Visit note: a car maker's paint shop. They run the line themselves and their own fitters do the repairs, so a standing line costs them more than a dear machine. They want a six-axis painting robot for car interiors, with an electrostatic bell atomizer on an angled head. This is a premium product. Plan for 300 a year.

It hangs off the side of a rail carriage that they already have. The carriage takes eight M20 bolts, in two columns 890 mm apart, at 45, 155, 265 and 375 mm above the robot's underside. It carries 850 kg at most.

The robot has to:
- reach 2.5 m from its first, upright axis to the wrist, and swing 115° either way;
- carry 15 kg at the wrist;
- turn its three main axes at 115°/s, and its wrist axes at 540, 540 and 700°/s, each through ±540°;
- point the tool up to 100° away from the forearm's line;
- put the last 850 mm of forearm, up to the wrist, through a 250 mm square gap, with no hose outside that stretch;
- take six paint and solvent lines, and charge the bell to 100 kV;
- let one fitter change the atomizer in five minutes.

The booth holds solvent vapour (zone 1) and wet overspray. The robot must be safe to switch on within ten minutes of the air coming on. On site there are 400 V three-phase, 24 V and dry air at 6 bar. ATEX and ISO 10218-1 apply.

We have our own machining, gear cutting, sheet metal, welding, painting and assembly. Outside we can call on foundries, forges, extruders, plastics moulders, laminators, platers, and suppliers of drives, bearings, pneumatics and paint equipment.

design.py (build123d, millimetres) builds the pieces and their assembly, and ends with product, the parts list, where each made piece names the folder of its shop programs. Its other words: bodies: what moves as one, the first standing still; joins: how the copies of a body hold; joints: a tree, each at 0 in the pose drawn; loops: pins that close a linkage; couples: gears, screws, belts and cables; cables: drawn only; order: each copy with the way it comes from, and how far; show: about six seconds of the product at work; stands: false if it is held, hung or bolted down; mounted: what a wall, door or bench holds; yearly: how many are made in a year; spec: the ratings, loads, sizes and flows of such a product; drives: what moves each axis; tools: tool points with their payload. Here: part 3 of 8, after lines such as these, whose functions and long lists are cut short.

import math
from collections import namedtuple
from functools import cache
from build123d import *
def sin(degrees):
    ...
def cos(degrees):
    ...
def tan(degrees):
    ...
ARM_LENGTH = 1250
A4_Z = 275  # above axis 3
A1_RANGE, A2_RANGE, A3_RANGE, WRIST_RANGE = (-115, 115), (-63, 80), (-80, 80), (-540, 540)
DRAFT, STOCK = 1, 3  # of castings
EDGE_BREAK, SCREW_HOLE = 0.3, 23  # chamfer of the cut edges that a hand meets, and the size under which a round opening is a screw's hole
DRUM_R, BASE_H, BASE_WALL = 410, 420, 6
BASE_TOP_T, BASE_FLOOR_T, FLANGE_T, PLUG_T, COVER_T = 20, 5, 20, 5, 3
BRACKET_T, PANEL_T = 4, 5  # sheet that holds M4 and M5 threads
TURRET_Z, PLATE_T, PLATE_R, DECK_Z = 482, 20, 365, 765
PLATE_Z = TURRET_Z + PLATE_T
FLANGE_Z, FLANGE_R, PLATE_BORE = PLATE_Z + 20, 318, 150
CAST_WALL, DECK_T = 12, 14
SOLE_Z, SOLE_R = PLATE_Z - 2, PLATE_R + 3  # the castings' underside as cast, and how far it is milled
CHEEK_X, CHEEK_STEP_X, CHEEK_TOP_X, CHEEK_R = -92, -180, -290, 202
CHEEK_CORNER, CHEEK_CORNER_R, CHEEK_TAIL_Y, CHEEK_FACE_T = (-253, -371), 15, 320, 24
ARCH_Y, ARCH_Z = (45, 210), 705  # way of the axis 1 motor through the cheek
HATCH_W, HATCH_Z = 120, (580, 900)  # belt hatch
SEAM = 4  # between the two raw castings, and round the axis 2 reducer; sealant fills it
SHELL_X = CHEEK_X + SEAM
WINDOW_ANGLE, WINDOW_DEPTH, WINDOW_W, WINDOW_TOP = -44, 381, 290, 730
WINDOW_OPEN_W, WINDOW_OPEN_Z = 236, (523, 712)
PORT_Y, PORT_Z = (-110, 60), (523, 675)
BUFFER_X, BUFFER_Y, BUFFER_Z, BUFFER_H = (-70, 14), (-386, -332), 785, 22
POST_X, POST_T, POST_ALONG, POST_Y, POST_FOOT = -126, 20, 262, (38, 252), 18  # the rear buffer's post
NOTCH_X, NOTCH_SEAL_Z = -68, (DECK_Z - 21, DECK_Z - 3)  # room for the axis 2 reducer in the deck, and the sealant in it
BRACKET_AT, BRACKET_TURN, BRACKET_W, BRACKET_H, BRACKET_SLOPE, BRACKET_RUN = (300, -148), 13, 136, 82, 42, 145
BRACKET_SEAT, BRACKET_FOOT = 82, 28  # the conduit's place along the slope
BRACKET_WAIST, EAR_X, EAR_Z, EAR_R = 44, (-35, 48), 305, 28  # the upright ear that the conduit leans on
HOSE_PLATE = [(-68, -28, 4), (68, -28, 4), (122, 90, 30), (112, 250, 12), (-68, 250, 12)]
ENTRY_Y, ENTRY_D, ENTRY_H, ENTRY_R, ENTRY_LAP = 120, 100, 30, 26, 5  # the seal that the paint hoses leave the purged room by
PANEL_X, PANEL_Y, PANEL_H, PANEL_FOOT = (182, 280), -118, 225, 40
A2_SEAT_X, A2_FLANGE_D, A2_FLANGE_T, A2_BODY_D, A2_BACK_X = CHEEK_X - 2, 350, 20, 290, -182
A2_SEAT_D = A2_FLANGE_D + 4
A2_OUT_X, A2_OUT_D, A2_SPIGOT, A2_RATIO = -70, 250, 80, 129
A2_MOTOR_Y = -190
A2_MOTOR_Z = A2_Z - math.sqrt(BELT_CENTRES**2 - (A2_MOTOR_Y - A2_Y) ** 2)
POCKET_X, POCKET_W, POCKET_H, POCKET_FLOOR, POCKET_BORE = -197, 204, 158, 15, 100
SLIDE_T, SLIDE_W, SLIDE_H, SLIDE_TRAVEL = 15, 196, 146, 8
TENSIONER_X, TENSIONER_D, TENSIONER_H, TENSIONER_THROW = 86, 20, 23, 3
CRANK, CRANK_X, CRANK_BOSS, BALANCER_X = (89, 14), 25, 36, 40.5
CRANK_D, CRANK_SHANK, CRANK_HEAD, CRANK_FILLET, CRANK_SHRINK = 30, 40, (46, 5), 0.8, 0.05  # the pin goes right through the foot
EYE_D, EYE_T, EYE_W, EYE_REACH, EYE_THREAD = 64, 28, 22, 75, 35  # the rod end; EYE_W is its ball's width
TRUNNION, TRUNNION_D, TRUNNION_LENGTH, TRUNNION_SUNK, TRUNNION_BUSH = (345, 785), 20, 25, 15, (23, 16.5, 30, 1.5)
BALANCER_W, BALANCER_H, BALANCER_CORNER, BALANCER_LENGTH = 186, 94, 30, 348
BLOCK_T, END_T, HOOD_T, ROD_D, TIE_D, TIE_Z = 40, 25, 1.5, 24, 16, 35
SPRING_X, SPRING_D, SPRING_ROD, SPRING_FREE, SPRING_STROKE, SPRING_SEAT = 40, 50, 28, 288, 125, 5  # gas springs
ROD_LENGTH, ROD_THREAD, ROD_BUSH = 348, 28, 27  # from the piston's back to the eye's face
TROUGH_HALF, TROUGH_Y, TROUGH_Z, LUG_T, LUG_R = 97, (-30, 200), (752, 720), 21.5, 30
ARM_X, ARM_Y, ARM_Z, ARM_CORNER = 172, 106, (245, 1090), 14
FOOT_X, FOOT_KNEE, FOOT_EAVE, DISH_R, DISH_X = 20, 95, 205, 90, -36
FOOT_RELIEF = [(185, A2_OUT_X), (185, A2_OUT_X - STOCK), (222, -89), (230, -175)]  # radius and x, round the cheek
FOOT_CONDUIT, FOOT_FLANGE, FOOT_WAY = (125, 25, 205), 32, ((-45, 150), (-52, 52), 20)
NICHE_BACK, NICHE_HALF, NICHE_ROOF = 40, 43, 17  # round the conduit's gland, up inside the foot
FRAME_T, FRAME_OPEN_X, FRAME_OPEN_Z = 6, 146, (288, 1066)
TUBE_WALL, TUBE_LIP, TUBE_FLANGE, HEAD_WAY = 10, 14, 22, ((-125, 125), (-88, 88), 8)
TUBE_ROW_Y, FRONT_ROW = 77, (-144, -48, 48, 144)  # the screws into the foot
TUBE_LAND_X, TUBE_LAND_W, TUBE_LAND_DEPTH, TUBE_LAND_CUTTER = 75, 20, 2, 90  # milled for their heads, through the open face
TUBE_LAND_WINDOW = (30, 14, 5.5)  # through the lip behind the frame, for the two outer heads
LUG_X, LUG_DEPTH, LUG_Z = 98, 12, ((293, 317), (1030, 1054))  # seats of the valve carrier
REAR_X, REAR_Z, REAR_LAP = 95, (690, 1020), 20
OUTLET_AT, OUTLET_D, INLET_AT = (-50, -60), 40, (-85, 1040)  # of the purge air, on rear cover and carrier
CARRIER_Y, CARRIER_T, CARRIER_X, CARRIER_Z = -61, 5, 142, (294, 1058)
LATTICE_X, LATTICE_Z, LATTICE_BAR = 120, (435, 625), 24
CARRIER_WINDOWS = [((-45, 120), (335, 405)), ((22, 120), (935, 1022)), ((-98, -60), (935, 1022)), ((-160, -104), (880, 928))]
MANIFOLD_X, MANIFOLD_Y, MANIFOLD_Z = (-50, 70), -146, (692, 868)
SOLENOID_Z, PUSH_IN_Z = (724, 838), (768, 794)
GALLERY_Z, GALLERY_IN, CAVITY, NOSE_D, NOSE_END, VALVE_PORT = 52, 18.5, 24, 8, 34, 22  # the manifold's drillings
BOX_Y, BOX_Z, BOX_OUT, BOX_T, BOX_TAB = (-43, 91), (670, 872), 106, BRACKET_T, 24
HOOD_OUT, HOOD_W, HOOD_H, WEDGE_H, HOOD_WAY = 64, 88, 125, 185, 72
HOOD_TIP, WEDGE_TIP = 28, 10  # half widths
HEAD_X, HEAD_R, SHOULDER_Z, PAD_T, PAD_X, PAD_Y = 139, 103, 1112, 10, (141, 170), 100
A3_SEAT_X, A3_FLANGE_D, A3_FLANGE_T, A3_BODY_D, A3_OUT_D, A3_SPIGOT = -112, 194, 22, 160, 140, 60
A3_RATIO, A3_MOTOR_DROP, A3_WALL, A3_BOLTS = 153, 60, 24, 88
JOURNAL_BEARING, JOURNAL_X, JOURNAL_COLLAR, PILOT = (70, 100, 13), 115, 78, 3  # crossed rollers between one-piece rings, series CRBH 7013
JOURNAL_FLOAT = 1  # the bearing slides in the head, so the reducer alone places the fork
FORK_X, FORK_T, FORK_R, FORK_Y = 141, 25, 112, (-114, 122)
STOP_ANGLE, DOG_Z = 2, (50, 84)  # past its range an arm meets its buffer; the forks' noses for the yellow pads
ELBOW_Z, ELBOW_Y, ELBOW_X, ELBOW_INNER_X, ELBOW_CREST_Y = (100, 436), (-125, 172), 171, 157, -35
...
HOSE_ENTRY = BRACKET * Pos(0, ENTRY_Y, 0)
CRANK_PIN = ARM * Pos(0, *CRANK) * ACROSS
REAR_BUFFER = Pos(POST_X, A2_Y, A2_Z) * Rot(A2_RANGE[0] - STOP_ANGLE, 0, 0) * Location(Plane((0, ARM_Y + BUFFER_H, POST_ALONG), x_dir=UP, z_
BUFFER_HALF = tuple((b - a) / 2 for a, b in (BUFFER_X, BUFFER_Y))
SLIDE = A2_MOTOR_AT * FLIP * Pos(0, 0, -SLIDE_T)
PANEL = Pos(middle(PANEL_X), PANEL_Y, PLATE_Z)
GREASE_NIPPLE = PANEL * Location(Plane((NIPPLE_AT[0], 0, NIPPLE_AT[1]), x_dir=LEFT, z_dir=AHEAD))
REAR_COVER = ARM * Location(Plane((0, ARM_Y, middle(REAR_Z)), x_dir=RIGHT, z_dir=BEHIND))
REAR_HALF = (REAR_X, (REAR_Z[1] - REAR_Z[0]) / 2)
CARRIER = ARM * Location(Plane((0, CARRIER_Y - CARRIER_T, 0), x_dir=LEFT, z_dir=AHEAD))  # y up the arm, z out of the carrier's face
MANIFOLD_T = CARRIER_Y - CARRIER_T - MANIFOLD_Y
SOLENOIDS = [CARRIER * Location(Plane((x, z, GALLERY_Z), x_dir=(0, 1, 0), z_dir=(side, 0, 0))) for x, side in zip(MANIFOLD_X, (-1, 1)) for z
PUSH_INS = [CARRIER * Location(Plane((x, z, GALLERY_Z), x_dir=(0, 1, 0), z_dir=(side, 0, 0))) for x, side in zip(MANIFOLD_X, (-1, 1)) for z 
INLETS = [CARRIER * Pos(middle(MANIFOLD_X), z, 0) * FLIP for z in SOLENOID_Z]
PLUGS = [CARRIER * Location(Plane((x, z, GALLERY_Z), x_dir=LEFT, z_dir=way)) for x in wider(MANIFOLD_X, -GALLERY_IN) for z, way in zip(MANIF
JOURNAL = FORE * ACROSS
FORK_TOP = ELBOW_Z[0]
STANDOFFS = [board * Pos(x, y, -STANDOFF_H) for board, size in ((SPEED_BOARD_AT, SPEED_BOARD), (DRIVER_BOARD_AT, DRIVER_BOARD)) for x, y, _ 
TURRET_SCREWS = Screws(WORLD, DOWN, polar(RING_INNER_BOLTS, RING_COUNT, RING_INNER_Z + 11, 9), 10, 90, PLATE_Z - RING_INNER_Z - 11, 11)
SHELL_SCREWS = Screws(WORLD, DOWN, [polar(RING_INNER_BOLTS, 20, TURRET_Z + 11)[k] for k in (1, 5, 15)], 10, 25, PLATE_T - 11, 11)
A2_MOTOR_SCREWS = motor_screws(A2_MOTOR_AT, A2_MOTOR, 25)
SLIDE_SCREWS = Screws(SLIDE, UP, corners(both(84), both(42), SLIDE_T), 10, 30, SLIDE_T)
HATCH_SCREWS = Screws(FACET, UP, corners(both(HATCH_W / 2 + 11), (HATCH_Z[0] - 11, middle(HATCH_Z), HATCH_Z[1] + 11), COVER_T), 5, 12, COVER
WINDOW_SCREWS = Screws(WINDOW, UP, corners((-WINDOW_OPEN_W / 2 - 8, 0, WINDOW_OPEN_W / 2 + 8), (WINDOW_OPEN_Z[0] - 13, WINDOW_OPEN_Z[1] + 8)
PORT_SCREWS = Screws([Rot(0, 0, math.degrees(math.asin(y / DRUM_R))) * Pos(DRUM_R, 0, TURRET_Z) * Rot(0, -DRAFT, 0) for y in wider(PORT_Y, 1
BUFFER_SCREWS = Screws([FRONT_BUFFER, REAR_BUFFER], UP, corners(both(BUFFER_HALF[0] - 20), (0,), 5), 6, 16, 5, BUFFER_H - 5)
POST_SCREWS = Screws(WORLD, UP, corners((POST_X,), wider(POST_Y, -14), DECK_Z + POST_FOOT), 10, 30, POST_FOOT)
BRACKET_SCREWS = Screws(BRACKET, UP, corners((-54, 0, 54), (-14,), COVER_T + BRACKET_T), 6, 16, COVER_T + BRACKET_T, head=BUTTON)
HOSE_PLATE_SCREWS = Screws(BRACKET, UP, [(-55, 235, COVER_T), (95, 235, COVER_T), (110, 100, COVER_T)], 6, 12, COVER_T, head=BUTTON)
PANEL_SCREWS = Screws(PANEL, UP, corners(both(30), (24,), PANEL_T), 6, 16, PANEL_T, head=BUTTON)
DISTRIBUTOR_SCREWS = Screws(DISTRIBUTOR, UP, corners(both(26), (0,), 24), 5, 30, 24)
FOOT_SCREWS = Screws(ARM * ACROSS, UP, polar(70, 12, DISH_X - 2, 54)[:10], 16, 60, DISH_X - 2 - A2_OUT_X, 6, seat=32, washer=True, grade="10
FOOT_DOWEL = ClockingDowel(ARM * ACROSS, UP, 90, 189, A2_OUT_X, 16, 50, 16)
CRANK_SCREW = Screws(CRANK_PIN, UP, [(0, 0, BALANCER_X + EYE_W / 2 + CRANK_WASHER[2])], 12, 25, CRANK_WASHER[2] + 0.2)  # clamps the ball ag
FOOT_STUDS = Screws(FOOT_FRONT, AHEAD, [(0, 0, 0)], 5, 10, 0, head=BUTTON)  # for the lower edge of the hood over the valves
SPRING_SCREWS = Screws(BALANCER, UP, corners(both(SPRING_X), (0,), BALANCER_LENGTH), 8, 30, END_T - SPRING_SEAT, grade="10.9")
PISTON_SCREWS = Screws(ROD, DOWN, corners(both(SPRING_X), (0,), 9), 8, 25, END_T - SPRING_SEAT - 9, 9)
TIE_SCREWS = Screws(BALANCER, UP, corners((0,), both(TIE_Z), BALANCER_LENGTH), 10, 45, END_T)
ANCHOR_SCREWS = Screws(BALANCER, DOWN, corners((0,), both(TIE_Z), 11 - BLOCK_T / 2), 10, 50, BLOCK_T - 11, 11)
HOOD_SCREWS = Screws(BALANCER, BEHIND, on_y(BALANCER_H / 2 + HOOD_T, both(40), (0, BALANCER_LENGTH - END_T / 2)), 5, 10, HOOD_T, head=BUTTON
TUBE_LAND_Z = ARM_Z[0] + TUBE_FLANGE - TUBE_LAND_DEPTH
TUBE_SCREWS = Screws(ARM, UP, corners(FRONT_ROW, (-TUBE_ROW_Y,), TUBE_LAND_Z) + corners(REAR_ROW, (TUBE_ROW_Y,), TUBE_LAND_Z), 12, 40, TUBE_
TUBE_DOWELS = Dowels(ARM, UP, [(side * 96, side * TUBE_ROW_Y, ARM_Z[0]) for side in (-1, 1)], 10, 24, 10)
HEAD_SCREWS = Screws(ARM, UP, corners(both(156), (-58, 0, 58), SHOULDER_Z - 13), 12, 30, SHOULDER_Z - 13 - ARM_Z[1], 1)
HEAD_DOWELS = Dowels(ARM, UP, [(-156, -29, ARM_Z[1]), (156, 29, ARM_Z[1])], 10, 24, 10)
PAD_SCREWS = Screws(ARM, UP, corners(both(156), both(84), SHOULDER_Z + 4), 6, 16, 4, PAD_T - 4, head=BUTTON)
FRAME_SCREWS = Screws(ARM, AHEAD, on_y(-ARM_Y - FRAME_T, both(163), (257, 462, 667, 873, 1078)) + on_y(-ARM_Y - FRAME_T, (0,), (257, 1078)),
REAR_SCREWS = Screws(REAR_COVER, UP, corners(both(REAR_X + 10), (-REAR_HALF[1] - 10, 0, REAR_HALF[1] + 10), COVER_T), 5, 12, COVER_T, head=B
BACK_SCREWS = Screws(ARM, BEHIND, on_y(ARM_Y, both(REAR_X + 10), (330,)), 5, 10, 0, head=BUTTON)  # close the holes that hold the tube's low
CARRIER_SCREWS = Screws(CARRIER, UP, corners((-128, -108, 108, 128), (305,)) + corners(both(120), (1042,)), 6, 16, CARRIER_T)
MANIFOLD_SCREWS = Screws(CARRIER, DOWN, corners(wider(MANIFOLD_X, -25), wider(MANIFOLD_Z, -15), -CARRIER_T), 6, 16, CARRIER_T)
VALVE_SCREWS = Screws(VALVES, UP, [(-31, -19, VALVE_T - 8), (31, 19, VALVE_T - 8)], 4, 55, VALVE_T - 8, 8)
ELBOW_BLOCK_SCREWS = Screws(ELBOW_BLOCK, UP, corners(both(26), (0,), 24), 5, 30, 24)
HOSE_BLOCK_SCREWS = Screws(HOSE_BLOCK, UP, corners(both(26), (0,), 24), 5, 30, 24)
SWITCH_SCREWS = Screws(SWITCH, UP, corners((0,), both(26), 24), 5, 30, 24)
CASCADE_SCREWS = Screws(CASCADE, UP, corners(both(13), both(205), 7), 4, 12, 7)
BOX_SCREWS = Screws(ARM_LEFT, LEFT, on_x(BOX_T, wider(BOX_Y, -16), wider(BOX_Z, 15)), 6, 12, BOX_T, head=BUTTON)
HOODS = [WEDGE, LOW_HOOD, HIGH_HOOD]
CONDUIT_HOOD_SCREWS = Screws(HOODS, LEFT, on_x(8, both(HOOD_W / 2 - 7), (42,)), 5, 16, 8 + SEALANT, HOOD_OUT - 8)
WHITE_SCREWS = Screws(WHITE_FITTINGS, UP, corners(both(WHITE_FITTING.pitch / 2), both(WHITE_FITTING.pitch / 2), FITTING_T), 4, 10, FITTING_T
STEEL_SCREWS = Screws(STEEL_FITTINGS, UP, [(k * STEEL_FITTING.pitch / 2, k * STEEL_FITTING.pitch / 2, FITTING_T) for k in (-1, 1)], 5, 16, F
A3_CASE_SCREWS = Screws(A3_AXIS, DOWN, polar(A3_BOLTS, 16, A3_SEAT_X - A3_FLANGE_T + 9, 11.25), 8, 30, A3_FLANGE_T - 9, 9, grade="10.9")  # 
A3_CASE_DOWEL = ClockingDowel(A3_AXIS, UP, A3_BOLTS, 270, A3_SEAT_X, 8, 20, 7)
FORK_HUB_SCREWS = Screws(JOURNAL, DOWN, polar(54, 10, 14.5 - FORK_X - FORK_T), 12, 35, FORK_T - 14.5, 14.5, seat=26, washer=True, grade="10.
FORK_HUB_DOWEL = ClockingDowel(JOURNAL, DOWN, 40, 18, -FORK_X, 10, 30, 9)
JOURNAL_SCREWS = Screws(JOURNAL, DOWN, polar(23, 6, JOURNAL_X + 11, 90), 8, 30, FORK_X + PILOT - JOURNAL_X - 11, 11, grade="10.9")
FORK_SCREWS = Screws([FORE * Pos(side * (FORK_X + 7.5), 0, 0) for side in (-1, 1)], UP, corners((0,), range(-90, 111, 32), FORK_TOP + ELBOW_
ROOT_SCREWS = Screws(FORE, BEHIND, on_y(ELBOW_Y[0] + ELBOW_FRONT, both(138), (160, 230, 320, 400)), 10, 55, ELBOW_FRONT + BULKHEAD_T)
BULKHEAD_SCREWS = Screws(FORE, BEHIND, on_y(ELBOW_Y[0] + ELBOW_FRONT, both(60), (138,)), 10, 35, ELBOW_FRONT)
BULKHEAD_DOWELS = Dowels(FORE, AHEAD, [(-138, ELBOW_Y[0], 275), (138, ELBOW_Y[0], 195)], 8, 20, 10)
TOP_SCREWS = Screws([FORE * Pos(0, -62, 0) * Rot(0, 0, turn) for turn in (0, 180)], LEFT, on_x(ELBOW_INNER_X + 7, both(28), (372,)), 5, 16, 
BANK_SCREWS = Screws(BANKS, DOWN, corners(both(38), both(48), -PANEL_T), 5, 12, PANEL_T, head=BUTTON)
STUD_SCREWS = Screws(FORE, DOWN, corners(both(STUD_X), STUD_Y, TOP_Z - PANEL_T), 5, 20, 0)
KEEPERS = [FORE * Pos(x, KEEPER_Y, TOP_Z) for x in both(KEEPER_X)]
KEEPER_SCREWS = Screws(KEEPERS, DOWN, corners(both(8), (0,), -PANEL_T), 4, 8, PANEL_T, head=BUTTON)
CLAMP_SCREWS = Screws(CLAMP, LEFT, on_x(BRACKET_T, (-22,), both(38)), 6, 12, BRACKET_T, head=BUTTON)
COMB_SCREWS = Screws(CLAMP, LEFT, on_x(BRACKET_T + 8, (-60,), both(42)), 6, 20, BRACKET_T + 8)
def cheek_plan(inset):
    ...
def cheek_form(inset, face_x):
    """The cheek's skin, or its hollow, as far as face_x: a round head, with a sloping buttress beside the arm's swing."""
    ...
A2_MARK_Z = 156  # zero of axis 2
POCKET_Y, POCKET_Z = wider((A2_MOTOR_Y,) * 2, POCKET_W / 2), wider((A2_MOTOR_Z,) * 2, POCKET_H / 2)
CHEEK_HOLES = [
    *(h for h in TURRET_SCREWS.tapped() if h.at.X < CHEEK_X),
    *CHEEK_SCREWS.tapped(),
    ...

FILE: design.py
def cheek_casting(stock=0):
    """The cheek without its drilled holes; stock stays on the faces that are milled."""
    inner_x = CHEEK_X - CHEEK_FACE_T
    with BuildPart() as cheek:
        add(cheek_form(0, CHEEK_X))
        hollow = cheek_form(CAST_WALL, inner_x) - slab(both(500), both(500), (TURRET_Z, FLANGE_Z))
        hollow += rod(2 * FLANGE_R, TURRET_Z, FLANGE_Z) & slab((-500, inner_x), both(500), (TURRET_Z, FLANGE_Z))
        add(hollow - along_x(oblong(wider(POCKET_Y, CAST_WALL), (TURRET_Z, POCKET_Z[1] + CAST_WALL)), (POCKET_X - POCKET_FLOOR, CHEEK_X)), mode=CUT)
        add(cheek_plan(CAST_WALL) & slab(both(500), both(500), (TURRET_Z, SOLE_Z)), mode=CUT)
        add(along_x(oblong(POCKET_Y, POCKET_Z, 10), (POCKET_X + stock, CHEEK_X)), mode=CUT)
        add(along_x(disc(POCKET_BORE, A2_MOTOR_Y, A2_MOTOR_Z), (POCKET_X - POCKET_FLOOR - 1, CHEEK_X)), mode=CUT)
        add(along_x(oblong(ARCH_Y, (TURRET_Z - 30, ARCH_Z), 25), (inner_x - 1, CHEEK_X)), mode=CUT)
        add(rod(A2_BODY_D - 2 * stock, inner_x - 1, CHEEK_X, A2_AXIS), mode=CUT)
        if not stock:
            add([rod(A2_SEAT_D, A2_SEAT_X, CHEEK_X, A2_AXIS), rod(2 * SOLE_R, SOLE_Z, PLATE_Z)], mode=CUT)
        add(FACET * prism(oblong(both(HATCH_W / 2), HATCH_Z, 20), (-CAST_WALL - 4, 1)), mode=CUT)
    return cheek.part


def make_turret_cheek():
    with BuildPart() as cheek:
        add(cheek_casting())
        drill(CHEEK_HOLES)
    return cheek.part


def drum(inset, top):
    return Solid.make_cone(DRUM_R - inset, DRUM_R - inset - (top - TURRET_Z) * tan(DRAFT), top - TURRET_Z, Plane((0, 0, TURRET_Z)))


def trough(wall):
    """The dip in the deck that the balancer lies in."""
    floor = [(TROUGH_Y[0] - 8 - wall, DECK_Z + 70), *((y - wall / 2, z - wall) for y, z in zip(TROUGH_Y, TROUGH_Z)), (DRUM_R, TROUGH_Z[1] - wall), (DRUM_R, DECK_Z + 70)]
    return along_x(outline(floor), both(300)) & tapered(wider((BALANCER_X,) * 2, TROUGH_HALF + wall + 1.5), both(500), (DECK_Z + 70, TROUGH_Z[1] - 20))


def shell_form(face_x):
    with BuildPart() as form:
        add(drum(0, DECK_Z))
        fillet(form.edges().sort_by(Axis.Z)[-1], 6)
        lug = round_headed([(TRUNNION[0] - LUG_R - 25, DECK_Z - 15), (TRUNNION[0] + LUG_R + 2, DECK_Z - 15)], TRUNNION, LUG_R)
        add(along_x(lug, both(300)) & tapered(wider((BALANCER_X,) * 2, TROUGH_HALF + LUG_T), both(500), (DECK_Z - 15, DECK_Z + 70)) & drum(1, DECK_Z + 70))
        add(tapered(wider(BUFFER_X, 3), wider(BUFFER_Y, 3), (DECK_Z - 1, BUFFER_Z), 5, 3))
        add(trough(0), mode=CUT)
        add(slab((-500, face_x), both(500), (0, 1000)), mode=CUT)
    return form.part


def on_drum(angle, z):
    """A place on the turret's round wall, and the way into it."""
    radius = DRUM_R - (z - TURRET_Z) * tan(DRAFT)
    return (radius * cos(angle), radius * sin(angle), z), (-cos(angle), -sin(angle), 0)


BUSH_SEAT = BALANCER_W / 2 + TRUNNION_LENGTH - TRUNNION_BUSH[3] - 0.1
SHELL_HOLES = [
    *(h for h in TURRET_SCREWS.tapped() if h.at.X > CHEEK_X),
    *(h for screws in (SHELL_SCREWS, WINDOW_SCREWS, BRACKET_SCREWS, HOSE_PLATE_SCREWS) for h in screws.tapped()),
    *BUFFER_SCREWS.tapped(WORLD, [0]),
    *STEEL_SCREWS.tapped(WORLD, [0, 1], DECK_T),
    *(hole((BALANCER_X + side * (BUSH_SEAT + 2), *TRUNNION), (-side, 0, 0), d, depth, kind) for side in (-1, 1) for d, depth, kind in ((TRUNNION_BUSH[0], LUG_T + 1, "through"), (TRUNNION_BUSH[2] + 2, 2, "flat"))),
    *PORT_SCREWS.tapped(),
    mark(*on_drum(90, TURRET_Z + 8)),  # zero of axis 1
]


def notch():
    return rod(A2_FLANGE_D + 2 * SEAM, CHEEK_X, NOTCH_X, A2_AXIS)


def shell_casting(stock=0):
    with BuildPart() as shell:
        add(shell_form(SHELL_X))
        add(WINDOW * prism(oblong(both(WINDOW_W / 2), (TURRET_Z - 20, WINDOW_TOP), 12), (0, 50)), mode=CUT)
        room = drum(CAST_WALL, DECK_Z - DECK_T) - WINDOW * slab(both(300), (0, 1000), (-CAST_WALL, 50)) - trough(CAST_WALL)
        add(room - turned(ring(FLANGE_R, 500, SOLE_Z, FLANGE_Z)), mode=CUT)
        if not stock:
            add(rod(2 * SOLE_R, SOLE_Z, PLATE_Z), mode=CUT)
        add(WINDOW * prism(oblong(both(WINDOW_OPEN_W / 2), WINDOW_OPEN_Z, 14), (-CAST_WALL - 1, 1)), mode=CUT)
        add(along_x(oblong(PORT_Y, PORT_Z, 10), (FLANGE_R + 40, 500)), mode=CUT)
        add([notch(), rod(ENTRY_D, -DECK_T - 1, 1, HOSE_ENTRY)], mode=CUT)
        add([rod(STEEL_FITTING.bore, -DECK_T - 1, 1, at) for at in STEEL_FITTINGS[:2]], mode=CUT)
    return shell.part


def make_turret_shell():
    with BuildPart() as shell:
        add(shell_casting())
        drill(SHELL_HOLES)
    return shell.part


def make_port_cover():
    """A curved sheet on the turret's round wall."""
    with BuildPart() as cover:
        add(drum(-COVER_T, DECK_Z))
        add(drum(0, DECK_Z), mode=CUT)
        add(along_x(oblong(wider(PORT_Y, 22), wider(PORT_Z, 14), 12), (300, 500)), mode=KEEP)
        drill(PORT_SCREWS.clear())
    return cover.part


POST_HOLES = POST_SCREWS.clear() + BUFFER_SCREWS.tapped(WORLD, [1])


def post_blank():
    """Carries the buffer that the arm meets when it leans back."""
    low, high = (tuple((REAR_BUFFER * Pos(x, 0, 0)).position)[1:] for x in both(BUFFER_HALF[0]))
    (front, rear), foot = POST_Y, DECK_Z + POST_FOOT
    side = [(front, DECK_Z), (rear, DECK_Z), (rear, foot), (rear - 36, foot, 8), high, low, (low[0], foot, 8), (front, foot)]
    return along_x(outline(side), wider((POST_X, POST_X), POST_T / 2))


def make_stop_post():
    with BuildPart() as post:
        add(post_blank())
        drill(POST_HOLES)
    return post.part


SLIDE_HOLES = A2_MOTOR_SCREWS.tapped(SLIDE, through=SLIDE_T)

def make_motor_slide():
    with BuildPart() as slide:
        with BuildSketch():
            RectangleRounded(SLIDE_W, SLIDE_H, 10)
            Circle(A2_MOTOR.spigot / 2 + 0.1, mode=CUT)
            with Locations([(h.at.X, h.at.Y) for h in SLIDE_SCREWS.clear(SLIDE)]):  # slots to tension the belt
                SlotCenterToCenter(SLIDE_TRAVEL, CLEARANCES[10], 90, mode=CUT)
            add(oblong((TENSIONER_X - TENSIONER_D / 2 - 1, SLIDE_W), both(TENSIONER_D / 2 + 0.15), 4), mode=CUT)  # the eccentric works in it
        extrude(amount=SLIDE_T)
        drill(SLIDE_HOLES)
    return slide.part


def make_belt_hatch():
    with BuildPart() as cover:
        extrude(oblong(both(HATCH_W / 2 + 19), wider(HATCH_Z, 19), 12), COVER_T)
        drill(HATCH_SCREWS.clear(FACET))
    return cover.part


def make_window_cover():
    with BuildPart() as cover:
        extrude(oblong(both(WINDOW_W / 2 - 8), (TURRET_Z + 8, WINDOW_TOP - 2), 10), COVER_T)
        drill(WINDOW_SCREWS.clear(WINDOW))
    return cover.part


def make_hose_plate():
    with BuildPart() as plate:
        with BuildSketch():
            add(outline(HOSE_PLATE))
            add(disc(ENTRY_D - 2 * ENTRY_LAP, 0, ENTRY_Y), mode=CUT)  # its rim keeps the hose entry in
        extrude(amount=COVER_T)
        drill(HOSE_PLATE_SCREWS.clear(BRACKET) + BRACKET_SCREWS.passing(BRACKET, BRACKET_T, COVER_T))
    return plate.part


HOSE_BRACKET_HOLES = WHITE_SCREWS.tapped(BRACKET, [0], BRACKET_T)


def hose_bracket_blank():
    knee, half = COVER_T + BRACKET_H, BRACKET_W / 2
    y, z = BRACKET_RUN * cos(BRACKET_SLOPE), knee + BRACKET_RUN * sin(BRACKET_SLOPE)
    waist = outline([(-half, 12), (-BRACKET_WAIST, BRACKET_RUN - 14), (-BRACKET_WAIST, 2 * BRACKET_RUN), (-half - 1, 2 * BRACKET_RUN), (-half - 1, 12)])
    ear = outline([(-BRACKET_WAIST, z + 10), (EAR_X[0], z + 24), (EAR_X[0], EAR_Z, EAR_R), (EAR_X[1], EAR_Z, EAR_R), (EAR_X[1], z + 24), (half, z + 10)])
    with BuildPart() as bracket:
        add(along_x(folded([(y, EAR_Z), (y, z), (0, knee), (0, COVER_T + BRACKET_T), (-BRACKET_FOOT, COVER_T + BRACKET_T)], BRACKET_T, BRACKET_T), both(half)))
        add(BRACKET.inverse() * SLOPE * prism(waist, (-10, 20)), mode=CUT)
        add(slab(both(half), wider((y, y), 10), (z + 10, EAR_Z)) - along_y(ear, wider((y, y), 10)), mode=CUT)
        add(rod(WHITE_FITTING.bore, -BRACKET_T - 1, 1, BRACKET.inverse() * WHITE_FITTINGS[0]), mode=CUT)
        drill(HOSE_BRACKET_HOLES + BRACKET_SCREWS.clear(BRACKET, depth=BRACKET_T))
    return bracket.part


def make_hose_bracket():
    with BuildPart() as bracket:
        add(hose_bracket_blank())
        chamfer(cut_edges(bracket, BRACKET_T), EDGE_BREAK)
    return bracket.part


AIR_PANEL_HOLES = [*DISTRIBUTOR_SCREWS.tapped(PANEL, through=PANEL_T), tapped(*seen(GREASE_NIPPLE, (0, 0, 0), DOWN, PANEL), 10, PANEL_T, True)]


def make_air_panel():
    with BuildPart() as panel:
        add(along_x(folded([(0, PANEL_H), (0, 0), (PANEL_FOOT, 0)], PANEL_T, PANEL_T), both((PANEL_X[1] - PANEL_X[0]) / 2)))
        drill(AIR_PANEL_HOLES + PANEL_SCREWS.clear(PANEL))
    return panel.part


# ================================================================ gas-spring balancer
def balancer_section(less=0):
    return oblong(both(BALANCER_W / 2 - less), both(BALANCER_H / 2 - less), BALANCER_CORNER - less)


END_Z = BALANCER_LENGTH - END_T
SPRING_START = BALANCER_SPAN - EYE_REACH - ROD_LENGTH + END_T - SPRING_SEAT
SPRING_END = END_Z + SPRING_SEAT
TRUNNION_SEAT = BALANCER_W / 2 - TRUNNION_SUNK
TRUNNION_BORES = [hole((side * BALANCER_W / 2, 0, 0), (-side, 0, 0), TRUNNION_D, TRUNNION_SUNK, "flat") for side in (-1, 1)]
BLOCK_HOLES = [*ANCHOR_SCREWS.clear(BALANCER), *HOOD_SCREWS.tapped(BALANCER)[::2], *(tapped((side * TRUNNION_SEAT, 0, 0), (-side, 0, 0), 16, 26) for side in (-1, 1))]
END_HOLES = TIE_SCREWS.clear(BALANCER) + SPRING_SCREWS.clear(BALANCER) + HOOD_SCREWS.tapped(BALANCER)[1::2]
TIE_AT = BALANCER * Pos(0, -TIE_Z, 0)
TIE_HOLES = ANCHOR_SCREWS.tapped(TIE_AT)[:1] + TIE_SCREWS.tapped(TIE_AT)[:1]
PISTON_HOLES = [hole((0, 0, END_T), DOWN, ROD_D - 2, END_T, tap=ROD_D, thread=END_T), *(hole((0, y, END_T), DOWN, TIE_D + 0.5, END_T) for y in both(TIE_Z)), *PISTON_SCREWS.clear(ROD)]


def make_balancer_block():
    with BuildPart() as block:
        extrude(balancer_section(), BLOCK_T / 2, both=True)
        drill(BLOCK_HOLES + TRUNNION_BORES)
    return block.part


def make_balancer_end():
    with BuildPart() as end:
        with BuildSketch(Plane.XY.offset(END_Z)):
            add(balancer_section())
            Circle(ROD_BUSH / 2, mode=CUT)
        extrude(amount=END_T)
        add([rod(SPRING_D + 1, END_Z, SPRING_END, Pos(x, 0, 0)) for x in both(SPRING_X)], mode=CUT)
        drill(END_HOLES)
    return end.part


def piston_blank():
    return prism(balancer_section(1), (0, END_T))


def make_piston():
    with BuildPart() as piston:
        add(piston_blank())
        add([rod(SPRING_D + 1, END_T - SPRING_SEAT, END_T, Pos(x, 0, 0)) for x in both(SPRING_X)], mode=CUT)  # the springs' tubes dip in as the arm runs into its buffer
        drill(PISTON_HOLES)
    return piston.part


def make_tie_rod():
    with BuildPart() as tie:
        extrude(Pos(0, 0, BLOCK_T / 2) * disc(TIE_D), END_Z - BLOCK_T / 2)
        drill(TIE_HOLES)
    return tie.part


def make_piston_rod():
    with BuildPart() as bar:
        revolve(section(ring(0, ROD_D / 2, 0, ROD_LENGTH + ROD_THREAD), 1), Axis.Z)
    return bar.part


def balancer_hood_blank():
    x, y = BALANCER_W / 2, BALANCER_H / 2
    with BuildPart() as hood:
        add(prism(folded([(-x, -y + 5), (-x, y), (x, y), (x, -y + 5)], HOOD_T, BALANCER_CORNER), (-BLOCK_T / 2, BALANCER_LENGTH)))
        add(rod(TRUNNION_D + 4, -BALANCER_W, BALANCER_W, ACROSS), mode=CUT)
        drill(HOOD_SCREWS.clear(BALANCER))
    return hood.part


def make_balancer_hood():
    with BuildPart() as hood:
        add(balancer_hood_blank())
        chamfer(cut_edges(hood, HOOD_T), EDGE_BREAK)
    return hood.part


# ================================================================ vertical arm
def arm_plan(inset=0, front=0):
    rear = ARM_X - 2 * ARM_Y * tan(DRAFT) - inset
    near = [(side * (ARM_X - inset), front - ARM_Y, *([6] if inset else [])) for side in (-1, 1)]
    return outline([*near, *((side * rear, ARM_Y - inset, max(ARM_CORNER - inset, 6)) for side in (1, -1))])


FOOT_FITTING = ARM.inverse() * STEEL_FITTINGS[2]
FOOT_HOLES = [
    *FOOT_SCREWS.clear(ARM),
    *TUBE_SCREWS.tapped(ARM),
    *TUBE_DOWELS.pressed(ARM),
    *FOOT_STUDS.tapped(ARM),
    mark((A2_OUT_X + 8, ARM_Y - 0.2, A2_MARK_Z), AHEAD),
    *STEEL_SCREWS.tapped(ARM, [2]),
]


def niche(wall):
    back, half = NICHE_BACK + wall, NICHE_HALF + wall
    return outline([(back, -half, 8), (back, half, 8), (-70, half + 2), (-70, -half - 2)])


def foot_form(stock=0):
    """The foot's skin: a hub on the reducer that widens to the arm's section, parted at the hub's face."""
    top = ARM_Z[0]
    side = round_headed([(ARM_Y, top + 10), (-ARM_Y, top + 10)], (0, 0), ARM_Y)
    front = [(-ARM_X, -150), (FOOT_X, -150), (FOOT_X, FOOT_KNEE, 20), (ARM_X + 20, FOOT_EAVE + 15), (ARM_X + 20, top + 0.4 * stock), (A2_OUT_X - stock, top + 1.95 * stock), (-ARM_X, top + 1.3 * stock)]
    relief = [(0, A2_OUT_X - stock), *FOOT_RELIEF[bool(stock) :], (0, FOOT_RELIEF[-1][1])]
    boss = drafted(disc(2 * CRANK_BOSS + 3, *CRANK), A2_OUT_X - stock, CRANK_X + stock, ACROSS)
    with BuildPart() as form:
        add([drafted(side, A2_OUT_X - stock, x, ACROSS) for x in both(ARM_X)])
        add(along_y(outline(front), both(ARM_Y + 1)), mode=KEEP)
        add(prism(arm_plan(), (-150, top + 10)), mode=KEEP)
        add(ACROSS * turned(relief), mode=CUT)
        add(ACROSS * turned([(0, DISH_X), (DISH_R - 6, DISH_X), (DISH_R - 2, DISH_X + 4), (DISH_R, FOOT_X + 1), (0, FOOT_X + 1)]), mode=CUT)
        add(boss)
        add(FOOT_FITTING * prism(niche(0), (0, 120)), mode=CUT)
    return form.part


def foot_casting(stock=0):
    floor, roof = DISH_R + 14, ARM_Z[0] - FOOT_FLANGE
    with BuildPart() as foot:
        add(foot_form(stock))
        hollow = along_y(outline([(A2_OUT_X + 14, floor, 8), (FOOT_X - 5, floor, 8), (ARM_X - 16, roof), (A2_OUT_X + 14, roof, 8)]), both(ARM_Y - 17))
        add(hollow + prism(oblong(*FOOT_WAY), (roof - 12, ARM_Z[0] + 20)) - FOOT_FITTING * prism(niche(CAST_WALL), (-NICHE_ROOF, 120)), mode=CUT)
        add(rod(STEEL_FITTING.bore, -NICHE_ROOF - 1, 1, FOOT_FITTING), mode=CUT)
        if not stock:
            add(rod(A2_SPIGOT, A2_OUT_X, A2_OUT_X + 8, ACROSS), mode=CUT)
    return foot.part


def make_arm_foot():
    with BuildPart() as foot:
        add(foot_casting())
        add([rod(d, A2_OUT_X, x, Pos(0, *CRANK) * ACROSS) for d, x in ((CRANK_SHANK, CRANK_X), (CRANK_HEAD[0] + 1, CRANK_NECK))], mode=CUT)
        add(FOOT_DOWEL.slot(ARM), mode=CUT)
        drill(FOOT_HOLES)
    return foot.part


# Shrunk in from the hub's side; the reducer's output then shuts its head in.
CRANK_NECK, CRANK_JOURNAL = A2_OUT_X + CRANK_HEAD[1], (BALANCER_X - EYE_W / 2, BALANCER_X + EYE_W / 2 - 0.2)
CRANK_FITS = (CRANK_SHANK + CRANK_SHRINK, CRANK_D - SLIP)
CRANK_PROFILE = [
    *[(0, A2_OUT_X + 0.2), (CRANK_HEAD[0] / 2, A2_OUT_X + 0.2), (CRANK_HEAD[0] / 2, CRANK_NECK), (CRANK_FITS[0] / 2, CRANK_NECK), (CRANK_FITS[0] / 2, CRANK_JOURNAL[0], 1)],
    *[(CRANK_FITS[1] / 2, CRANK_JOURNAL[0]), (CRANK_FITS[1] / 2, CRANK_JOURNAL[1], 1), (0, CRANK_JOURNAL[1])],
]
CRANK_PIN_HOLES = CRANK_SCREW.tapped(CRANK_PIN)


def make_crank_pin():
    with BuildPart() as pin:
        revolve(section(CRANK_PROFILE), Axis.Z)
        fillet(pin.edges().filter_by(GeomType.CIRCLE).filter_by_position(Axis.Z, *wider(CRANK_JOURNAL[:1] * 2, 0.1)).sort_by(SortBy.RADIUS)[0], CRANK_FILLET)
        drill(CRANK_PIN_HOLES)
    return pin.part


def hood_way(hood, own):
    """The opening in the wall behind a conduit hood."""
    return rod(STEEL_FITTING.bore, -16, 1, own.inverse() * hood * Pos(0, 0, HOOD_WAY) * ACROSS)


BACK_HOLES = [h for screws in (REAR_SCREWS, BACK_SCREWS) for h in screws.tapped(ARM, through=TUBE_WALL)]
TUBE_LANDS = [wider((y, y), TUBE_LAND_W / 2) for y in both(TUBE_ROW_Y)]
TUBE_WINDOWS = [(wider((x, x), TUBE_LAND_WINDOW[0] / 2), (TUBE_LAND_Z, TUBE_LAND_Z + TUBE_LAND_WINDOW[1]), TUBE_LAND_WINDOW[2]) for x in both(FRONT_ROW[-1])]
TUBE_HOLES = [
    *TUBE_SCREWS.clear(ARM),
    *(hole((x, -TUBE_ROW_Y, ARM_Z[1]), DOWN, COUNTERBORES[12], TUBE_FLANGE) for x in both(FRONT_ROW[-1])),  # ways for the driver
    *TUBE_DOWELS.slipped(ARM),
    *HEAD_DOWELS.pressed(ARM),
    *HEAD_SCREWS.tapped(ARM, deep=TUBE_FLANGE + 4),
    *FRAME_SCREWS.tapped(ARM),
    *CARRIER_SCREWS.tapped(ARM, through=LUG_DEPTH),
    *BACK_HOLES,
    *BOX_SCREWS.tapped(ARM, through=TUBE_WALL),
    *CONDUIT_HOOD_SCREWS.tapped(ARM, [0, 1], TUBE_WALL),
]


def tube_casting(stock=0):
    with BuildPart() as tube:
        add(prism(arm_plan(0, -stock), wider(ARM_Z, stock)))
        lugs = [slab((side * LUG_X, side * ARM_X)[::side], (CARRIER_Y, CARRIER_Y + LUG_DEPTH), z) for side in (-1, 1) for z in LUG_Z]
        add(prism(arm_plan(TUBE_WALL, TUBE_LIP), wider(ARM_Z, -TUBE_FLANGE)) - lugs, mode=CUT)
        add(prism(oblong(*FOOT_WAY), (ARM_Z[0] - stock, ARM_Z[0] + TUBE_FLANGE)), mode=CUT)
        add(prism(oblong(*HEAD_WAY), (ARM_Z[1] - TUBE_FLANGE, ARM_Z[1] + stock)), mode=CUT)
        add(along_y(oblong(both(FRAME_OPEN_X), FRAME_OPEN_Z, 10), (-ARM_Y - stock, TUBE_LIP - ARM_Y)), mode=CUT)
        add(along_y(oblong(both(REAR_X), REAR_Z, 20), (ARM_Y - TUBE_WALL, ARM_Y)), mode=CUT)
        add([hood_way(hood, ARM) for hood in HOODS[:2]], mode=CUT)
    return tube.part


def make_arm_tube():
    with BuildPart() as tube:
        add(tube_casting())
        chamfer([edge for k in (0, -1) for edge in tube.faces().sort_by(Axis.Z)[k].outer_wire().edges()], EDGE_BREAK)
        r = TUBE_LAND_CUTTER / 2
        add([along_y(hull((-TUBE_LAND_X, TUBE_LAND_Z + r), r, (TUBE_LAND_X, TUBE_LAND_Z + r), r), y) for y in TUBE_LANDS], mode=CUT)
        add([along_y(oblong(*window), (-ARM_Y, TUBE_LANDS[0][1])) for window in TUBE_WINDOWS], mode=CUT)
        drill(TUBE_HOLES)
    return tube.part


A3_IN_ARM = ARM.inverse() * A3_AXIS
HEAD_HOLES = [*HEAD_SCREWS.clear(ARM), *HEAD_DOWELS.slipped(ARM), *PAD_SCREWS.tapped(ARM), *A3_CASE_SCREWS.tapped(ARM, through=A3_WALL)]
HEAD_HOLES.append(mark((0.7 - HEAD_X, 0, ARM_LENGTH - FORK_R - 8), LEFT))  # zero of axis 3


def head_form(inset, stock=0):
    bottom, half = ARM_Z[1] - stock, ARM_Y - 0.2 - inset
    with BuildPart() as form:
        add(along_x(round_headed([(-half, bottom), (half, bottom)], (0, ARM_LENGTH), HEAD_R - inset), both(HEAD_X + 1)))
        add(tapered(both(HEAD_X - inset), both(2 * ARM_Y), (bottom, ARM_LENGTH + ARM_Y)), mode=KEEP)
        fillet([e for e in form.edges() if abs(e.center().X) > HEAD_X / 2 and e.center().Z > bottom + 1], 3 if not inset else 6)
        if not inset:
            add(drafted(arm_plan(), bottom, SHOULDER_Z))
    return form.part


def head_casting(stock=0):
    bore = JOURNAL_SEAT
    with BuildPart() as head:
        add(head_form(0, stock))
        bosses = [rod(A3_FLANGE_D + 22, -HEAD_X, A3_SEAT_X + A3_WALL, A3_IN_ARM), rod(bore + 24, JOURNAL_X - 8, HEAD_X, A3_IN_ARM)]
        add(head_form(TUBE_WALL, stock) - bosses, mode=CUT)
        add(rod(A3_FLANGE_D + 2, -HEAD_X - 1, A3_SEAT_X - stock, A3_IN_ARM), mode=CUT)
        add(rod(A3_BODY_D - 2 * stock, -HEAD_X, 0, A3_IN_ARM), mode=CUT)
        add(rod(bore - 12, 0, HEAD_X, A3_IN_ARM), mode=CUT)
        add([drafted(disc(COUNTERBORES[12] + 1.5, h.at.X, h.at.Y), SHOULDER_Z, h.at.Z, draft=2) for h in HEAD_SCREWS.clear(ARM) if h.kind == "flat"], mode=CUT)
        add(rod(bore - 2 * stock, JOURNAL_X - JOURNAL_FLOAT + stock, HEAD_X + 1, A3_IN_ARM), mode=CUT)
    return head.part


def make_arm_head():
    with BuildPart() as head:
        add(head_casting())
        add(A3_CASE_DOWEL.slot(ARM), mode=CUT)
        drill(HEAD_HOLES)
    return head.part


FRAME_HOLES = [tapped(at, BEHIND, 5, FRAME_T, True) for at in on_y(-ARM_Y - FRAME_T, both(159), (360, 565, 770, 975)) + on_y(-ARM_Y - FRAME_T, both(82), (268, 1078))]  # for its hood


def make_valve_frame():
    with BuildPart() as frame:
        with BuildSketch(Plane.XZ.offset(ARM_Y)):
            add(oblong(both(ARM_X), ARM_Z, 6))
            add(oblong(both(FRAME_OPEN_X), FRAME_OPEN_Z, 10), mode=CUT)
        extrude(amount=FRAME_T)
        drill(FRAME_HOLES + FRAME_SCREWS.clear(ARM))
    return frame.part


def standoff_holes(own, standoffs, depth):
    return [tapped(*seen(at, (0, 0, 0), DOWN, own), 3, depth, True) for at in standoffs]


CARRIER_HOLES = [*(h for screws in (VALVE_SCREWS, HOSE_BLOCK_SCREWS, SWITCH_SCREWS, CASCADE_SCREWS) for h in screws.tapped(CARRIER, through=CARRIER_T)), *earth_holes(CARRIER, 2, CARRIER_T), *standoff_holes(CARRIER, STANDOFFS[:4], CARRIER_T)]
CARRIER_HOLES.append(tapped((*INLET_AT, 0), DOWN, 10, CARRIER_T, True))


def make_valve_carrier():
    half, centre = (LATTICE_Z[1] - LATTICE_Z[0]) / 2, middle(LATTICE_Z)
    rise = LATTICE_BAR / 2 * math.hypot(LATTICE_X, half) / LATTICE_X
    run = rise * LATTICE_X / half
    with BuildPart() as carrier:
        with BuildSketch(Plane.XY.offset(-CARRIER_T)):
            add(oblong(both(CARRIER_X), CARRIER_Z, 8))
            add([oblong(x, y, 10) for x, y in CARRIER_WINDOWS], mode=CUT)
            add([disc(22, middle(MANIFOLD_X), z) for z in SOLENOID_Z], mode=CUT)
            for side in (-1, 1):  # four triangles leave a cross brace
                add(outline([(0, centre + side * rise, 6), (side * (LATTICE_X - run), centre + side * half, 6), (side * (run - LATTICE_X), centre + side * half, 6)]), mode=CUT)
                add(outline([(side * run, centre, 6), (side * LATTICE_X, centre + side * (rise - half), 6), (side * LATTICE_X, centre + side * (half - rise), 6)]), mode=CUT)
        extrude(amount=CARRIER_T)
        drill(CARRIER_HOLES + CARRIER_SCREWS.clear(CARRIER) + MANIFOLD_SCREWS.clear(CARRIER))
    return carrier.part


MANIFOLD_STEP = (748, 814, 8)  # the raised middle band, and its height


def drilling(at, size, thread, depth):
    """A tapped port of the manifold, drilled on to a depth."""
    return tapped(*seen(at, (0, 0, 0), DOWN, CARRIER), size, thread)._replace(depth=depth)


# Air comes from behind to the cartridges' noses. Each lets it out sideways, along a plugged drilling, to an outlet of its own.
MANIFOLD_HOLES = [
    *MANIFOLD_SCREWS.tapped(CARRIER),
    *(drilling(at, 10, 12, GALLERY_Z + 2) for at in INLETS),
    *(drilling(at, size, 13, CAVITY) for places, size in ((SOLENOIDS, 12), (PUSH_INS, 10)) for at in places),
    *(hole(*seen(at, (0, 0, 0), DOWN, CARRIER), NOSE_D, (MANIFOLD_X[1] - MANIFOLD_X[0]) / 2 - 2, "blind") for at in SOLENOIDS),
    *(drilling(at, 10, 12, abs(outlet - end)) for at, outlet, end in zip(PLUGS, 2 * PUSH_IN_Z, 2 * MANIFOLD_Z)),
    *(tapped((x, y, MANIFOLD_T), DOWN, 5, 6) for x in wider(MANIFOLD_X, -30) for y in wider(MANIFOLD_STEP[:2], -12)),
]


def make_manifold():
    with BuildPart() as manifold:
        add(slab(MANIFOLD_X, MANIFOLD_Z, (0, MANIFOLD_T - MANIFOLD_STEP[2])))
        add(slab(MANIFOLD_X, MANIFOLD_STEP[:2], (0, MANIFOLD_T)))
        drill(MANIFOLD_HOLES)
    return manifold.part


def make_rear_cover():
    with BuildPart() as cover:
        with BuildSketch():
            RectangleRounded(2 * (REAR_HALF[0] + REAR_LAP), 2 * (REAR_HALF[1] + REAR_LAP), 12)
            with Locations(OUTLET_AT):
                Circle(OUTLET_D / 2 + 0.25, mode=CUT)
        extrude(amount=COVER_T)
        drill(REAR_SCREWS.clear(REAR_COVER))
    return cover.part


BOX_HOLES = WHITE_SCREWS.tapped(ARM_LEFT, [1, 2], BOX_T)


def make_hose_box():
    (y0, y1), (z0, z1), knee = BOX_Y, BOX_Z, 2 * BOX_T
    ends = folded([(BOX_T, z0 - BOX_TAB), (BOX_T, z0), (BOX_OUT, z0), (BOX_OUT, z1), (BOX_T, z1), (BOX_T, z1 + BOX_TAB)], BOX_T, BOX_T)
    sides = folded([(0.5, y0), (BOX_OUT, y0), (BOX_OUT, y1), (0.5, y1)], BOX_T, BOX_T)
    with BuildPart() as box:
        add(along_y(ends, wider(BOX_Y, -knee)))
        add(prism(sides, wider(BOX_Z, -knee)))
        flats = (knee + 1, BOX_OUT - knee - 1)  # between the bends, ends and sides reach on and close the corners
        add([slab(flats, wider(BOX_Y, -BOX_T - 0.5), z) for z in ((z0, z0 + BOX_T), (z1 - BOX_T, z1))])
        add([slab(flats, y, BOX_Z) for y in ((y0, y0 + BOX_T), (y1 - BOX_T, y1))])
        add([rod(WHITE_FITTING.bore, -BOX_T - 1, 1, ARM_LEFT.inverse() * at) for at in WHITE_FITTINGS[1:3]], mode=CUT)
        drill(BOX_HOLES + BOX_SCREWS.clear(ARM_LEFT))
    return box.part


HOOD_HOLES = STEEL_SCREWS.tapped(WEDGE, [3]) + CONDUIT_HOOD_SCREWS.clear(WEDGE, [0])


def hood_form(height, tip):
    """Takes a conduit along the wall and turns it in."""
    half, eave = HOOD_W / 2, HOOD_WAY - 12
    with BuildPart() as hood:
        add(along_y(outline([(0, 0), (HOOD_OUT, 0), (HOOD_OUT, eave, 50), (4, height), (0, height)]), both(half)))
        add(drafted(outline([(-half, -10), (half, -10), (half, eave, 50), (tip, height), (-tip, height), (-half, eave, 50)]), 0, HOOD_OUT, ACROSS), mode=KEEP)
    return hood.part


def hood_casting(height, tip):
    knee, bore = HOOD_OUT / 2 + 1, STEEL_FITTING.bore
    with BuildPart() as hood:
        add(hood_form(height, tip))
        add([rod(bore, 0, HOOD_WAY - knee, Pos(knee, 0, 0)), Pos(knee, 0, HOOD_WAY) * Rot(0, 0, -90) * bend(bore / 2, knee, 90)], mode=CUT)
    return hood.part


def conduit_hood(height, tip):
    with BuildPart() as hood:
        add(hood_casting(height, tip))
        drill(HOOD_HOLES)
    return hood.part


def make_conduit_wedge():
    return conduit_hood(WEDGE_H, WEDGE_TIP)


def make_conduit_hood():
    return conduit_hood(HOOD_H, HOOD_TIP)


PAD_HOLES = [h for h in PAD_SCREWS.clear(ARM) if h.at.X > 0]


def make_stop_pad():
    with BuildPart() as pad:
        extrude(Pos(0, 0, SHOULDER_Z) * oblong(PAD_X, both(PAD_Y), 4), PAD_T)
        drill(PAD_HOLES)
    return pad.part

def circuit_board(size):
    with BuildPart() as board:
        with BuildSketch():
            RectangleRounded(*size, 2)
            with Locations(board_holes(size)):
                Circle(1.6, mode=CUT)
        extrude(amount=BOARD_T)
    return board.part


def make_speed_board():
    return circuit_board(SPEED_BOARD)


def make_driver_board():
    return circuit_board(DRIVER_BOARD)


# ================================================================ elbow
FORK_EDGE = 5
FORK_DOWELS = Dowels(FORE, UP, corners(both(FORK_X + 7.5), (22,), FORK_TOP), 8, 20, 8)
FORK_EDGE_HOLES = FORK_SCREWS.tapped(JOURNAL) + FORK_DOWELS.pressed(JOURNAL)
DRIVE_FORK_HOLES = [h for h in FORK_EDGE_HOLES if h.at.Z < 0] + FORK_HUB_SCREWS.clear(JOURNAL)
DRIVE_FORK_HOLES.append(mark((0, 2 * FORK_EDGE - FORK_R, -FORK_X - FORK_T), UP))  # zero of axis 3
IDLE_FORK_HOLES = [h for h in FORK_EDGE_HOLES if h.at.Z > 0] + JOURNAL_SCREWS.tapped(JOURNAL)


def fork_outline():
    turn, drop = A3_RANGE[1] + STOP_ANGLE, ARM_LENGTH - SHOULDER_Z - PAD_T
    rear = [((drop + z * cos(turn)) / sin(turn), z) for z in DOG_Z]
    front = [(-y, z) for y, z in rear[::-1]]
    face = round_headed([*rear, (FORK_Y[1], FORK_TOP), (FORK_Y[0], FORK_TOP), *front], (0, 0), FORK_R)
    return face.fillet_2d(8, [v for v in face.vertices() if abs(v.X) > drop])


def fork_cheek(side, pilot, holes):
    with BuildPart() as fork:
        extrude(Pos(0, 0, side * FORK_X) * fork_outline(), FORK_T, (0, 0, side))
        fillet([e for e in fork.edges().group_by(Axis.Z)[-(side > 0)] if e.center().Y < FORK_TOP - 1], FORK_EDGE)
        add(rod(pilot, -FORK_X - PILOT, FORK_X + PILOT), mode=CUT)
        drill(holes)
    return fork.part


def make_drive_fork():
    with BuildPart() as fork:
        add(fork_cheek(-1, A3_SPIGOT, DRIVE_FORK_HOLES))
        add(FORK_HUB_DOWEL.slot(JOURNAL), mode=CUT)
    return fork.part


def make_idle_fork():
    return fork_cheek(1, JOURNAL_COLLAR, IDLE_FORK_HOLES)


JOURNAL_END, JOURNAL_PIN = JOURNAL_X + JOURNAL_BEARING[2], JOURNAL_BEARING[0] + LIGHT_PRESS
JOURNAL_PROFILE = [(0, JOURNAL_X), (JOURNAL_PIN / 2, JOURNAL_X, 1), (JOURNAL_PIN / 2, JOURNAL_END), (JOURNAL_COLLAR / 2 - 0.02, JOURNAL_END), (JOURNAL_COLLAR / 2 - 0.02, FORK_X + PILOT), (0, FORK_X + PILOT)]
JOURNAL_HOLES = JOURNAL_SCREWS.clear(JOURNAL)


def make_journal():
    with BuildPart() as journal:
        revolve(section(JOURNAL_PROFILE), Axis.Z)
        drill(JOURNAL_HOLES)
    return journal.part


ELBOW_HOLES = [
    *(h for screws in (FORK_SCREWS, BULKHEAD_SCREWS, TOP_SCREWS) for h in screws.clear(FORE)),
    *ROOT_SCREWS.clear(FORE, depth=ELBOW_FRONT),
    *FORK_DOWELS.slipped(FORE),
    *BULKHEAD_DOWELS.pressed(FORE),
    *(h for screws in (CLAMP_SCREWS, COMB_SCREWS) for h in screws.tapped(FORE, through=12)),
    *CONDUIT_HOOD_SCREWS.tapped(FORE, [2], 12),
    *ELBOW_BLOCK_SCREWS.tapped(FORE),
    *(tapped(*seen(wall, (0, y, z), way, FORE), 5, 8) for wall, way in ((ELBOW_LEFT, RIGHT), (ELBOW_RIGHT, LEFT)) for y, z in ((140, 140), (78, 236), (16, 332))),  # for its hood
]


def elbow_form(stock=0):
    (front, rear), (bottom, top) = ELBOW_Y, ELBOW_Z
    side = [(front - stock, bottom - stock), (rear + stock / 18, bottom - stock), (rear - 1, bottom + 18, 8), (ELBOW_CREST_Y, top, 25), (front - stock, top)]
    with BuildPart() as form:
        add(along_x(outline(side), both(ELBOW_X + 1)))
        add(tapered(both(ELBOW_X + stock * tan(DRAFT)), both(300), (bottom - stock, top + 1)), mode=KEEP)
    return form.part


def elbow_casting(stock=0):
    wall, floor = ELBOW_Y[0] + ELBOW_FRONT, FORK_TOP + ELBOW_FLOOR
    half, rise = ELBOW_RELIEF
    with BuildPart() as elbow:
        add(elbow_form(stock))
        hump = along_x(outline([(-half - 20, floor), (half + 20, floor), (half + 5, floor + rise - 2), (-half - 5, floor + rise - 2)]), both(FORK_X - 3))
        lands = [slab((side * (LAND_X - stock), side * ELBOW_X)[::side], LAND_Y, (LAND_Z, 500)) for side in (-1, 1)]
        add(slab(both(ELBOW_INNER_X), (wall, 300), (floor, 500)) - hump - lands, mode=CUT)
        add(along_y(oblong(both(MOTOR_WAY), wider((A4_Z,) * 2, MOTOR_WAY), 25), (ELBOW_Y[0] - 20, wall)), mode=CUT)
        add(hood_way(HIGH_HOOD, FORE), mode=CUT)
        if not stock:
            add(prism(oblong(both(FORK_X), both(half), 10), (FORK_TOP, FORK_TOP + rise)), mode=CUT)  # clears the arm's head
    return elbow.part


def make_elbow_housing():
    with BuildPart() as elbow:
        add(elbow_casting())
        drill(ELBOW_HOLES)
    return elbow.part


TOP_PLATE_HOLES = [*TOP_SCREWS.tapped(FORE, through=PANEL_T), *STUD_SCREWS.tapped(FORE, through=PANEL_T), *earth_holes(FORE, 3, PANEL_T), *standoff_holes(FORE, STANDOFFS[4:], PANEL_T)]


def top_plate_blank():
    x, lip = LAND_X - 0.1, TOP_Z - TOP_LIP
    with BuildPart() as plate:
        add(along_y(folded([(x, TOP_LEG_Z), (x, TOP_Z), (-x, TOP_Z), (-x, TOP_LEG_Z)], PANEL_T, PANEL_T), TOP_Y))
        add(along_x(outline([(TOP_LEG_Y, TOP_LEG_Z - 1), (TOP_Y[1] + 1, TOP_LEG_Z - 1), (TOP_Y[1] + 1, lip), (TOP_LEG_Y, lip, 15)]), both(x + 1)), mode=CUT)
        drill(TOP_PLATE_HOLES + BANK_SCREWS.clear(FORE) + KEEPER_SCREWS.clear(FORE))
    return plate.part


def make_top_plate():
    with BuildPart() as plate:
        add(top_plate_blank())
        chamfer(cut_edges(plate, PANEL_T), EDGE_BREAK)
    return plate.part


KEEPER_HOLES = KEEPER_SCREWS.tapped(KEEPERS[0], [0], KEEPER[2])


def make_hood_keeper():
    with BuildPart() as keeper:
        with BuildSketch():
            RectangleRounded(*KEEPER[:2], 2)
        extrude(amount=KEEPER[2])
        drill(KEEPER_HOLES)
    return keeper.part


CLAMP_HOLES = WHITE_SCREWS.tapped(CLAMP, [3], BRACKET_T)
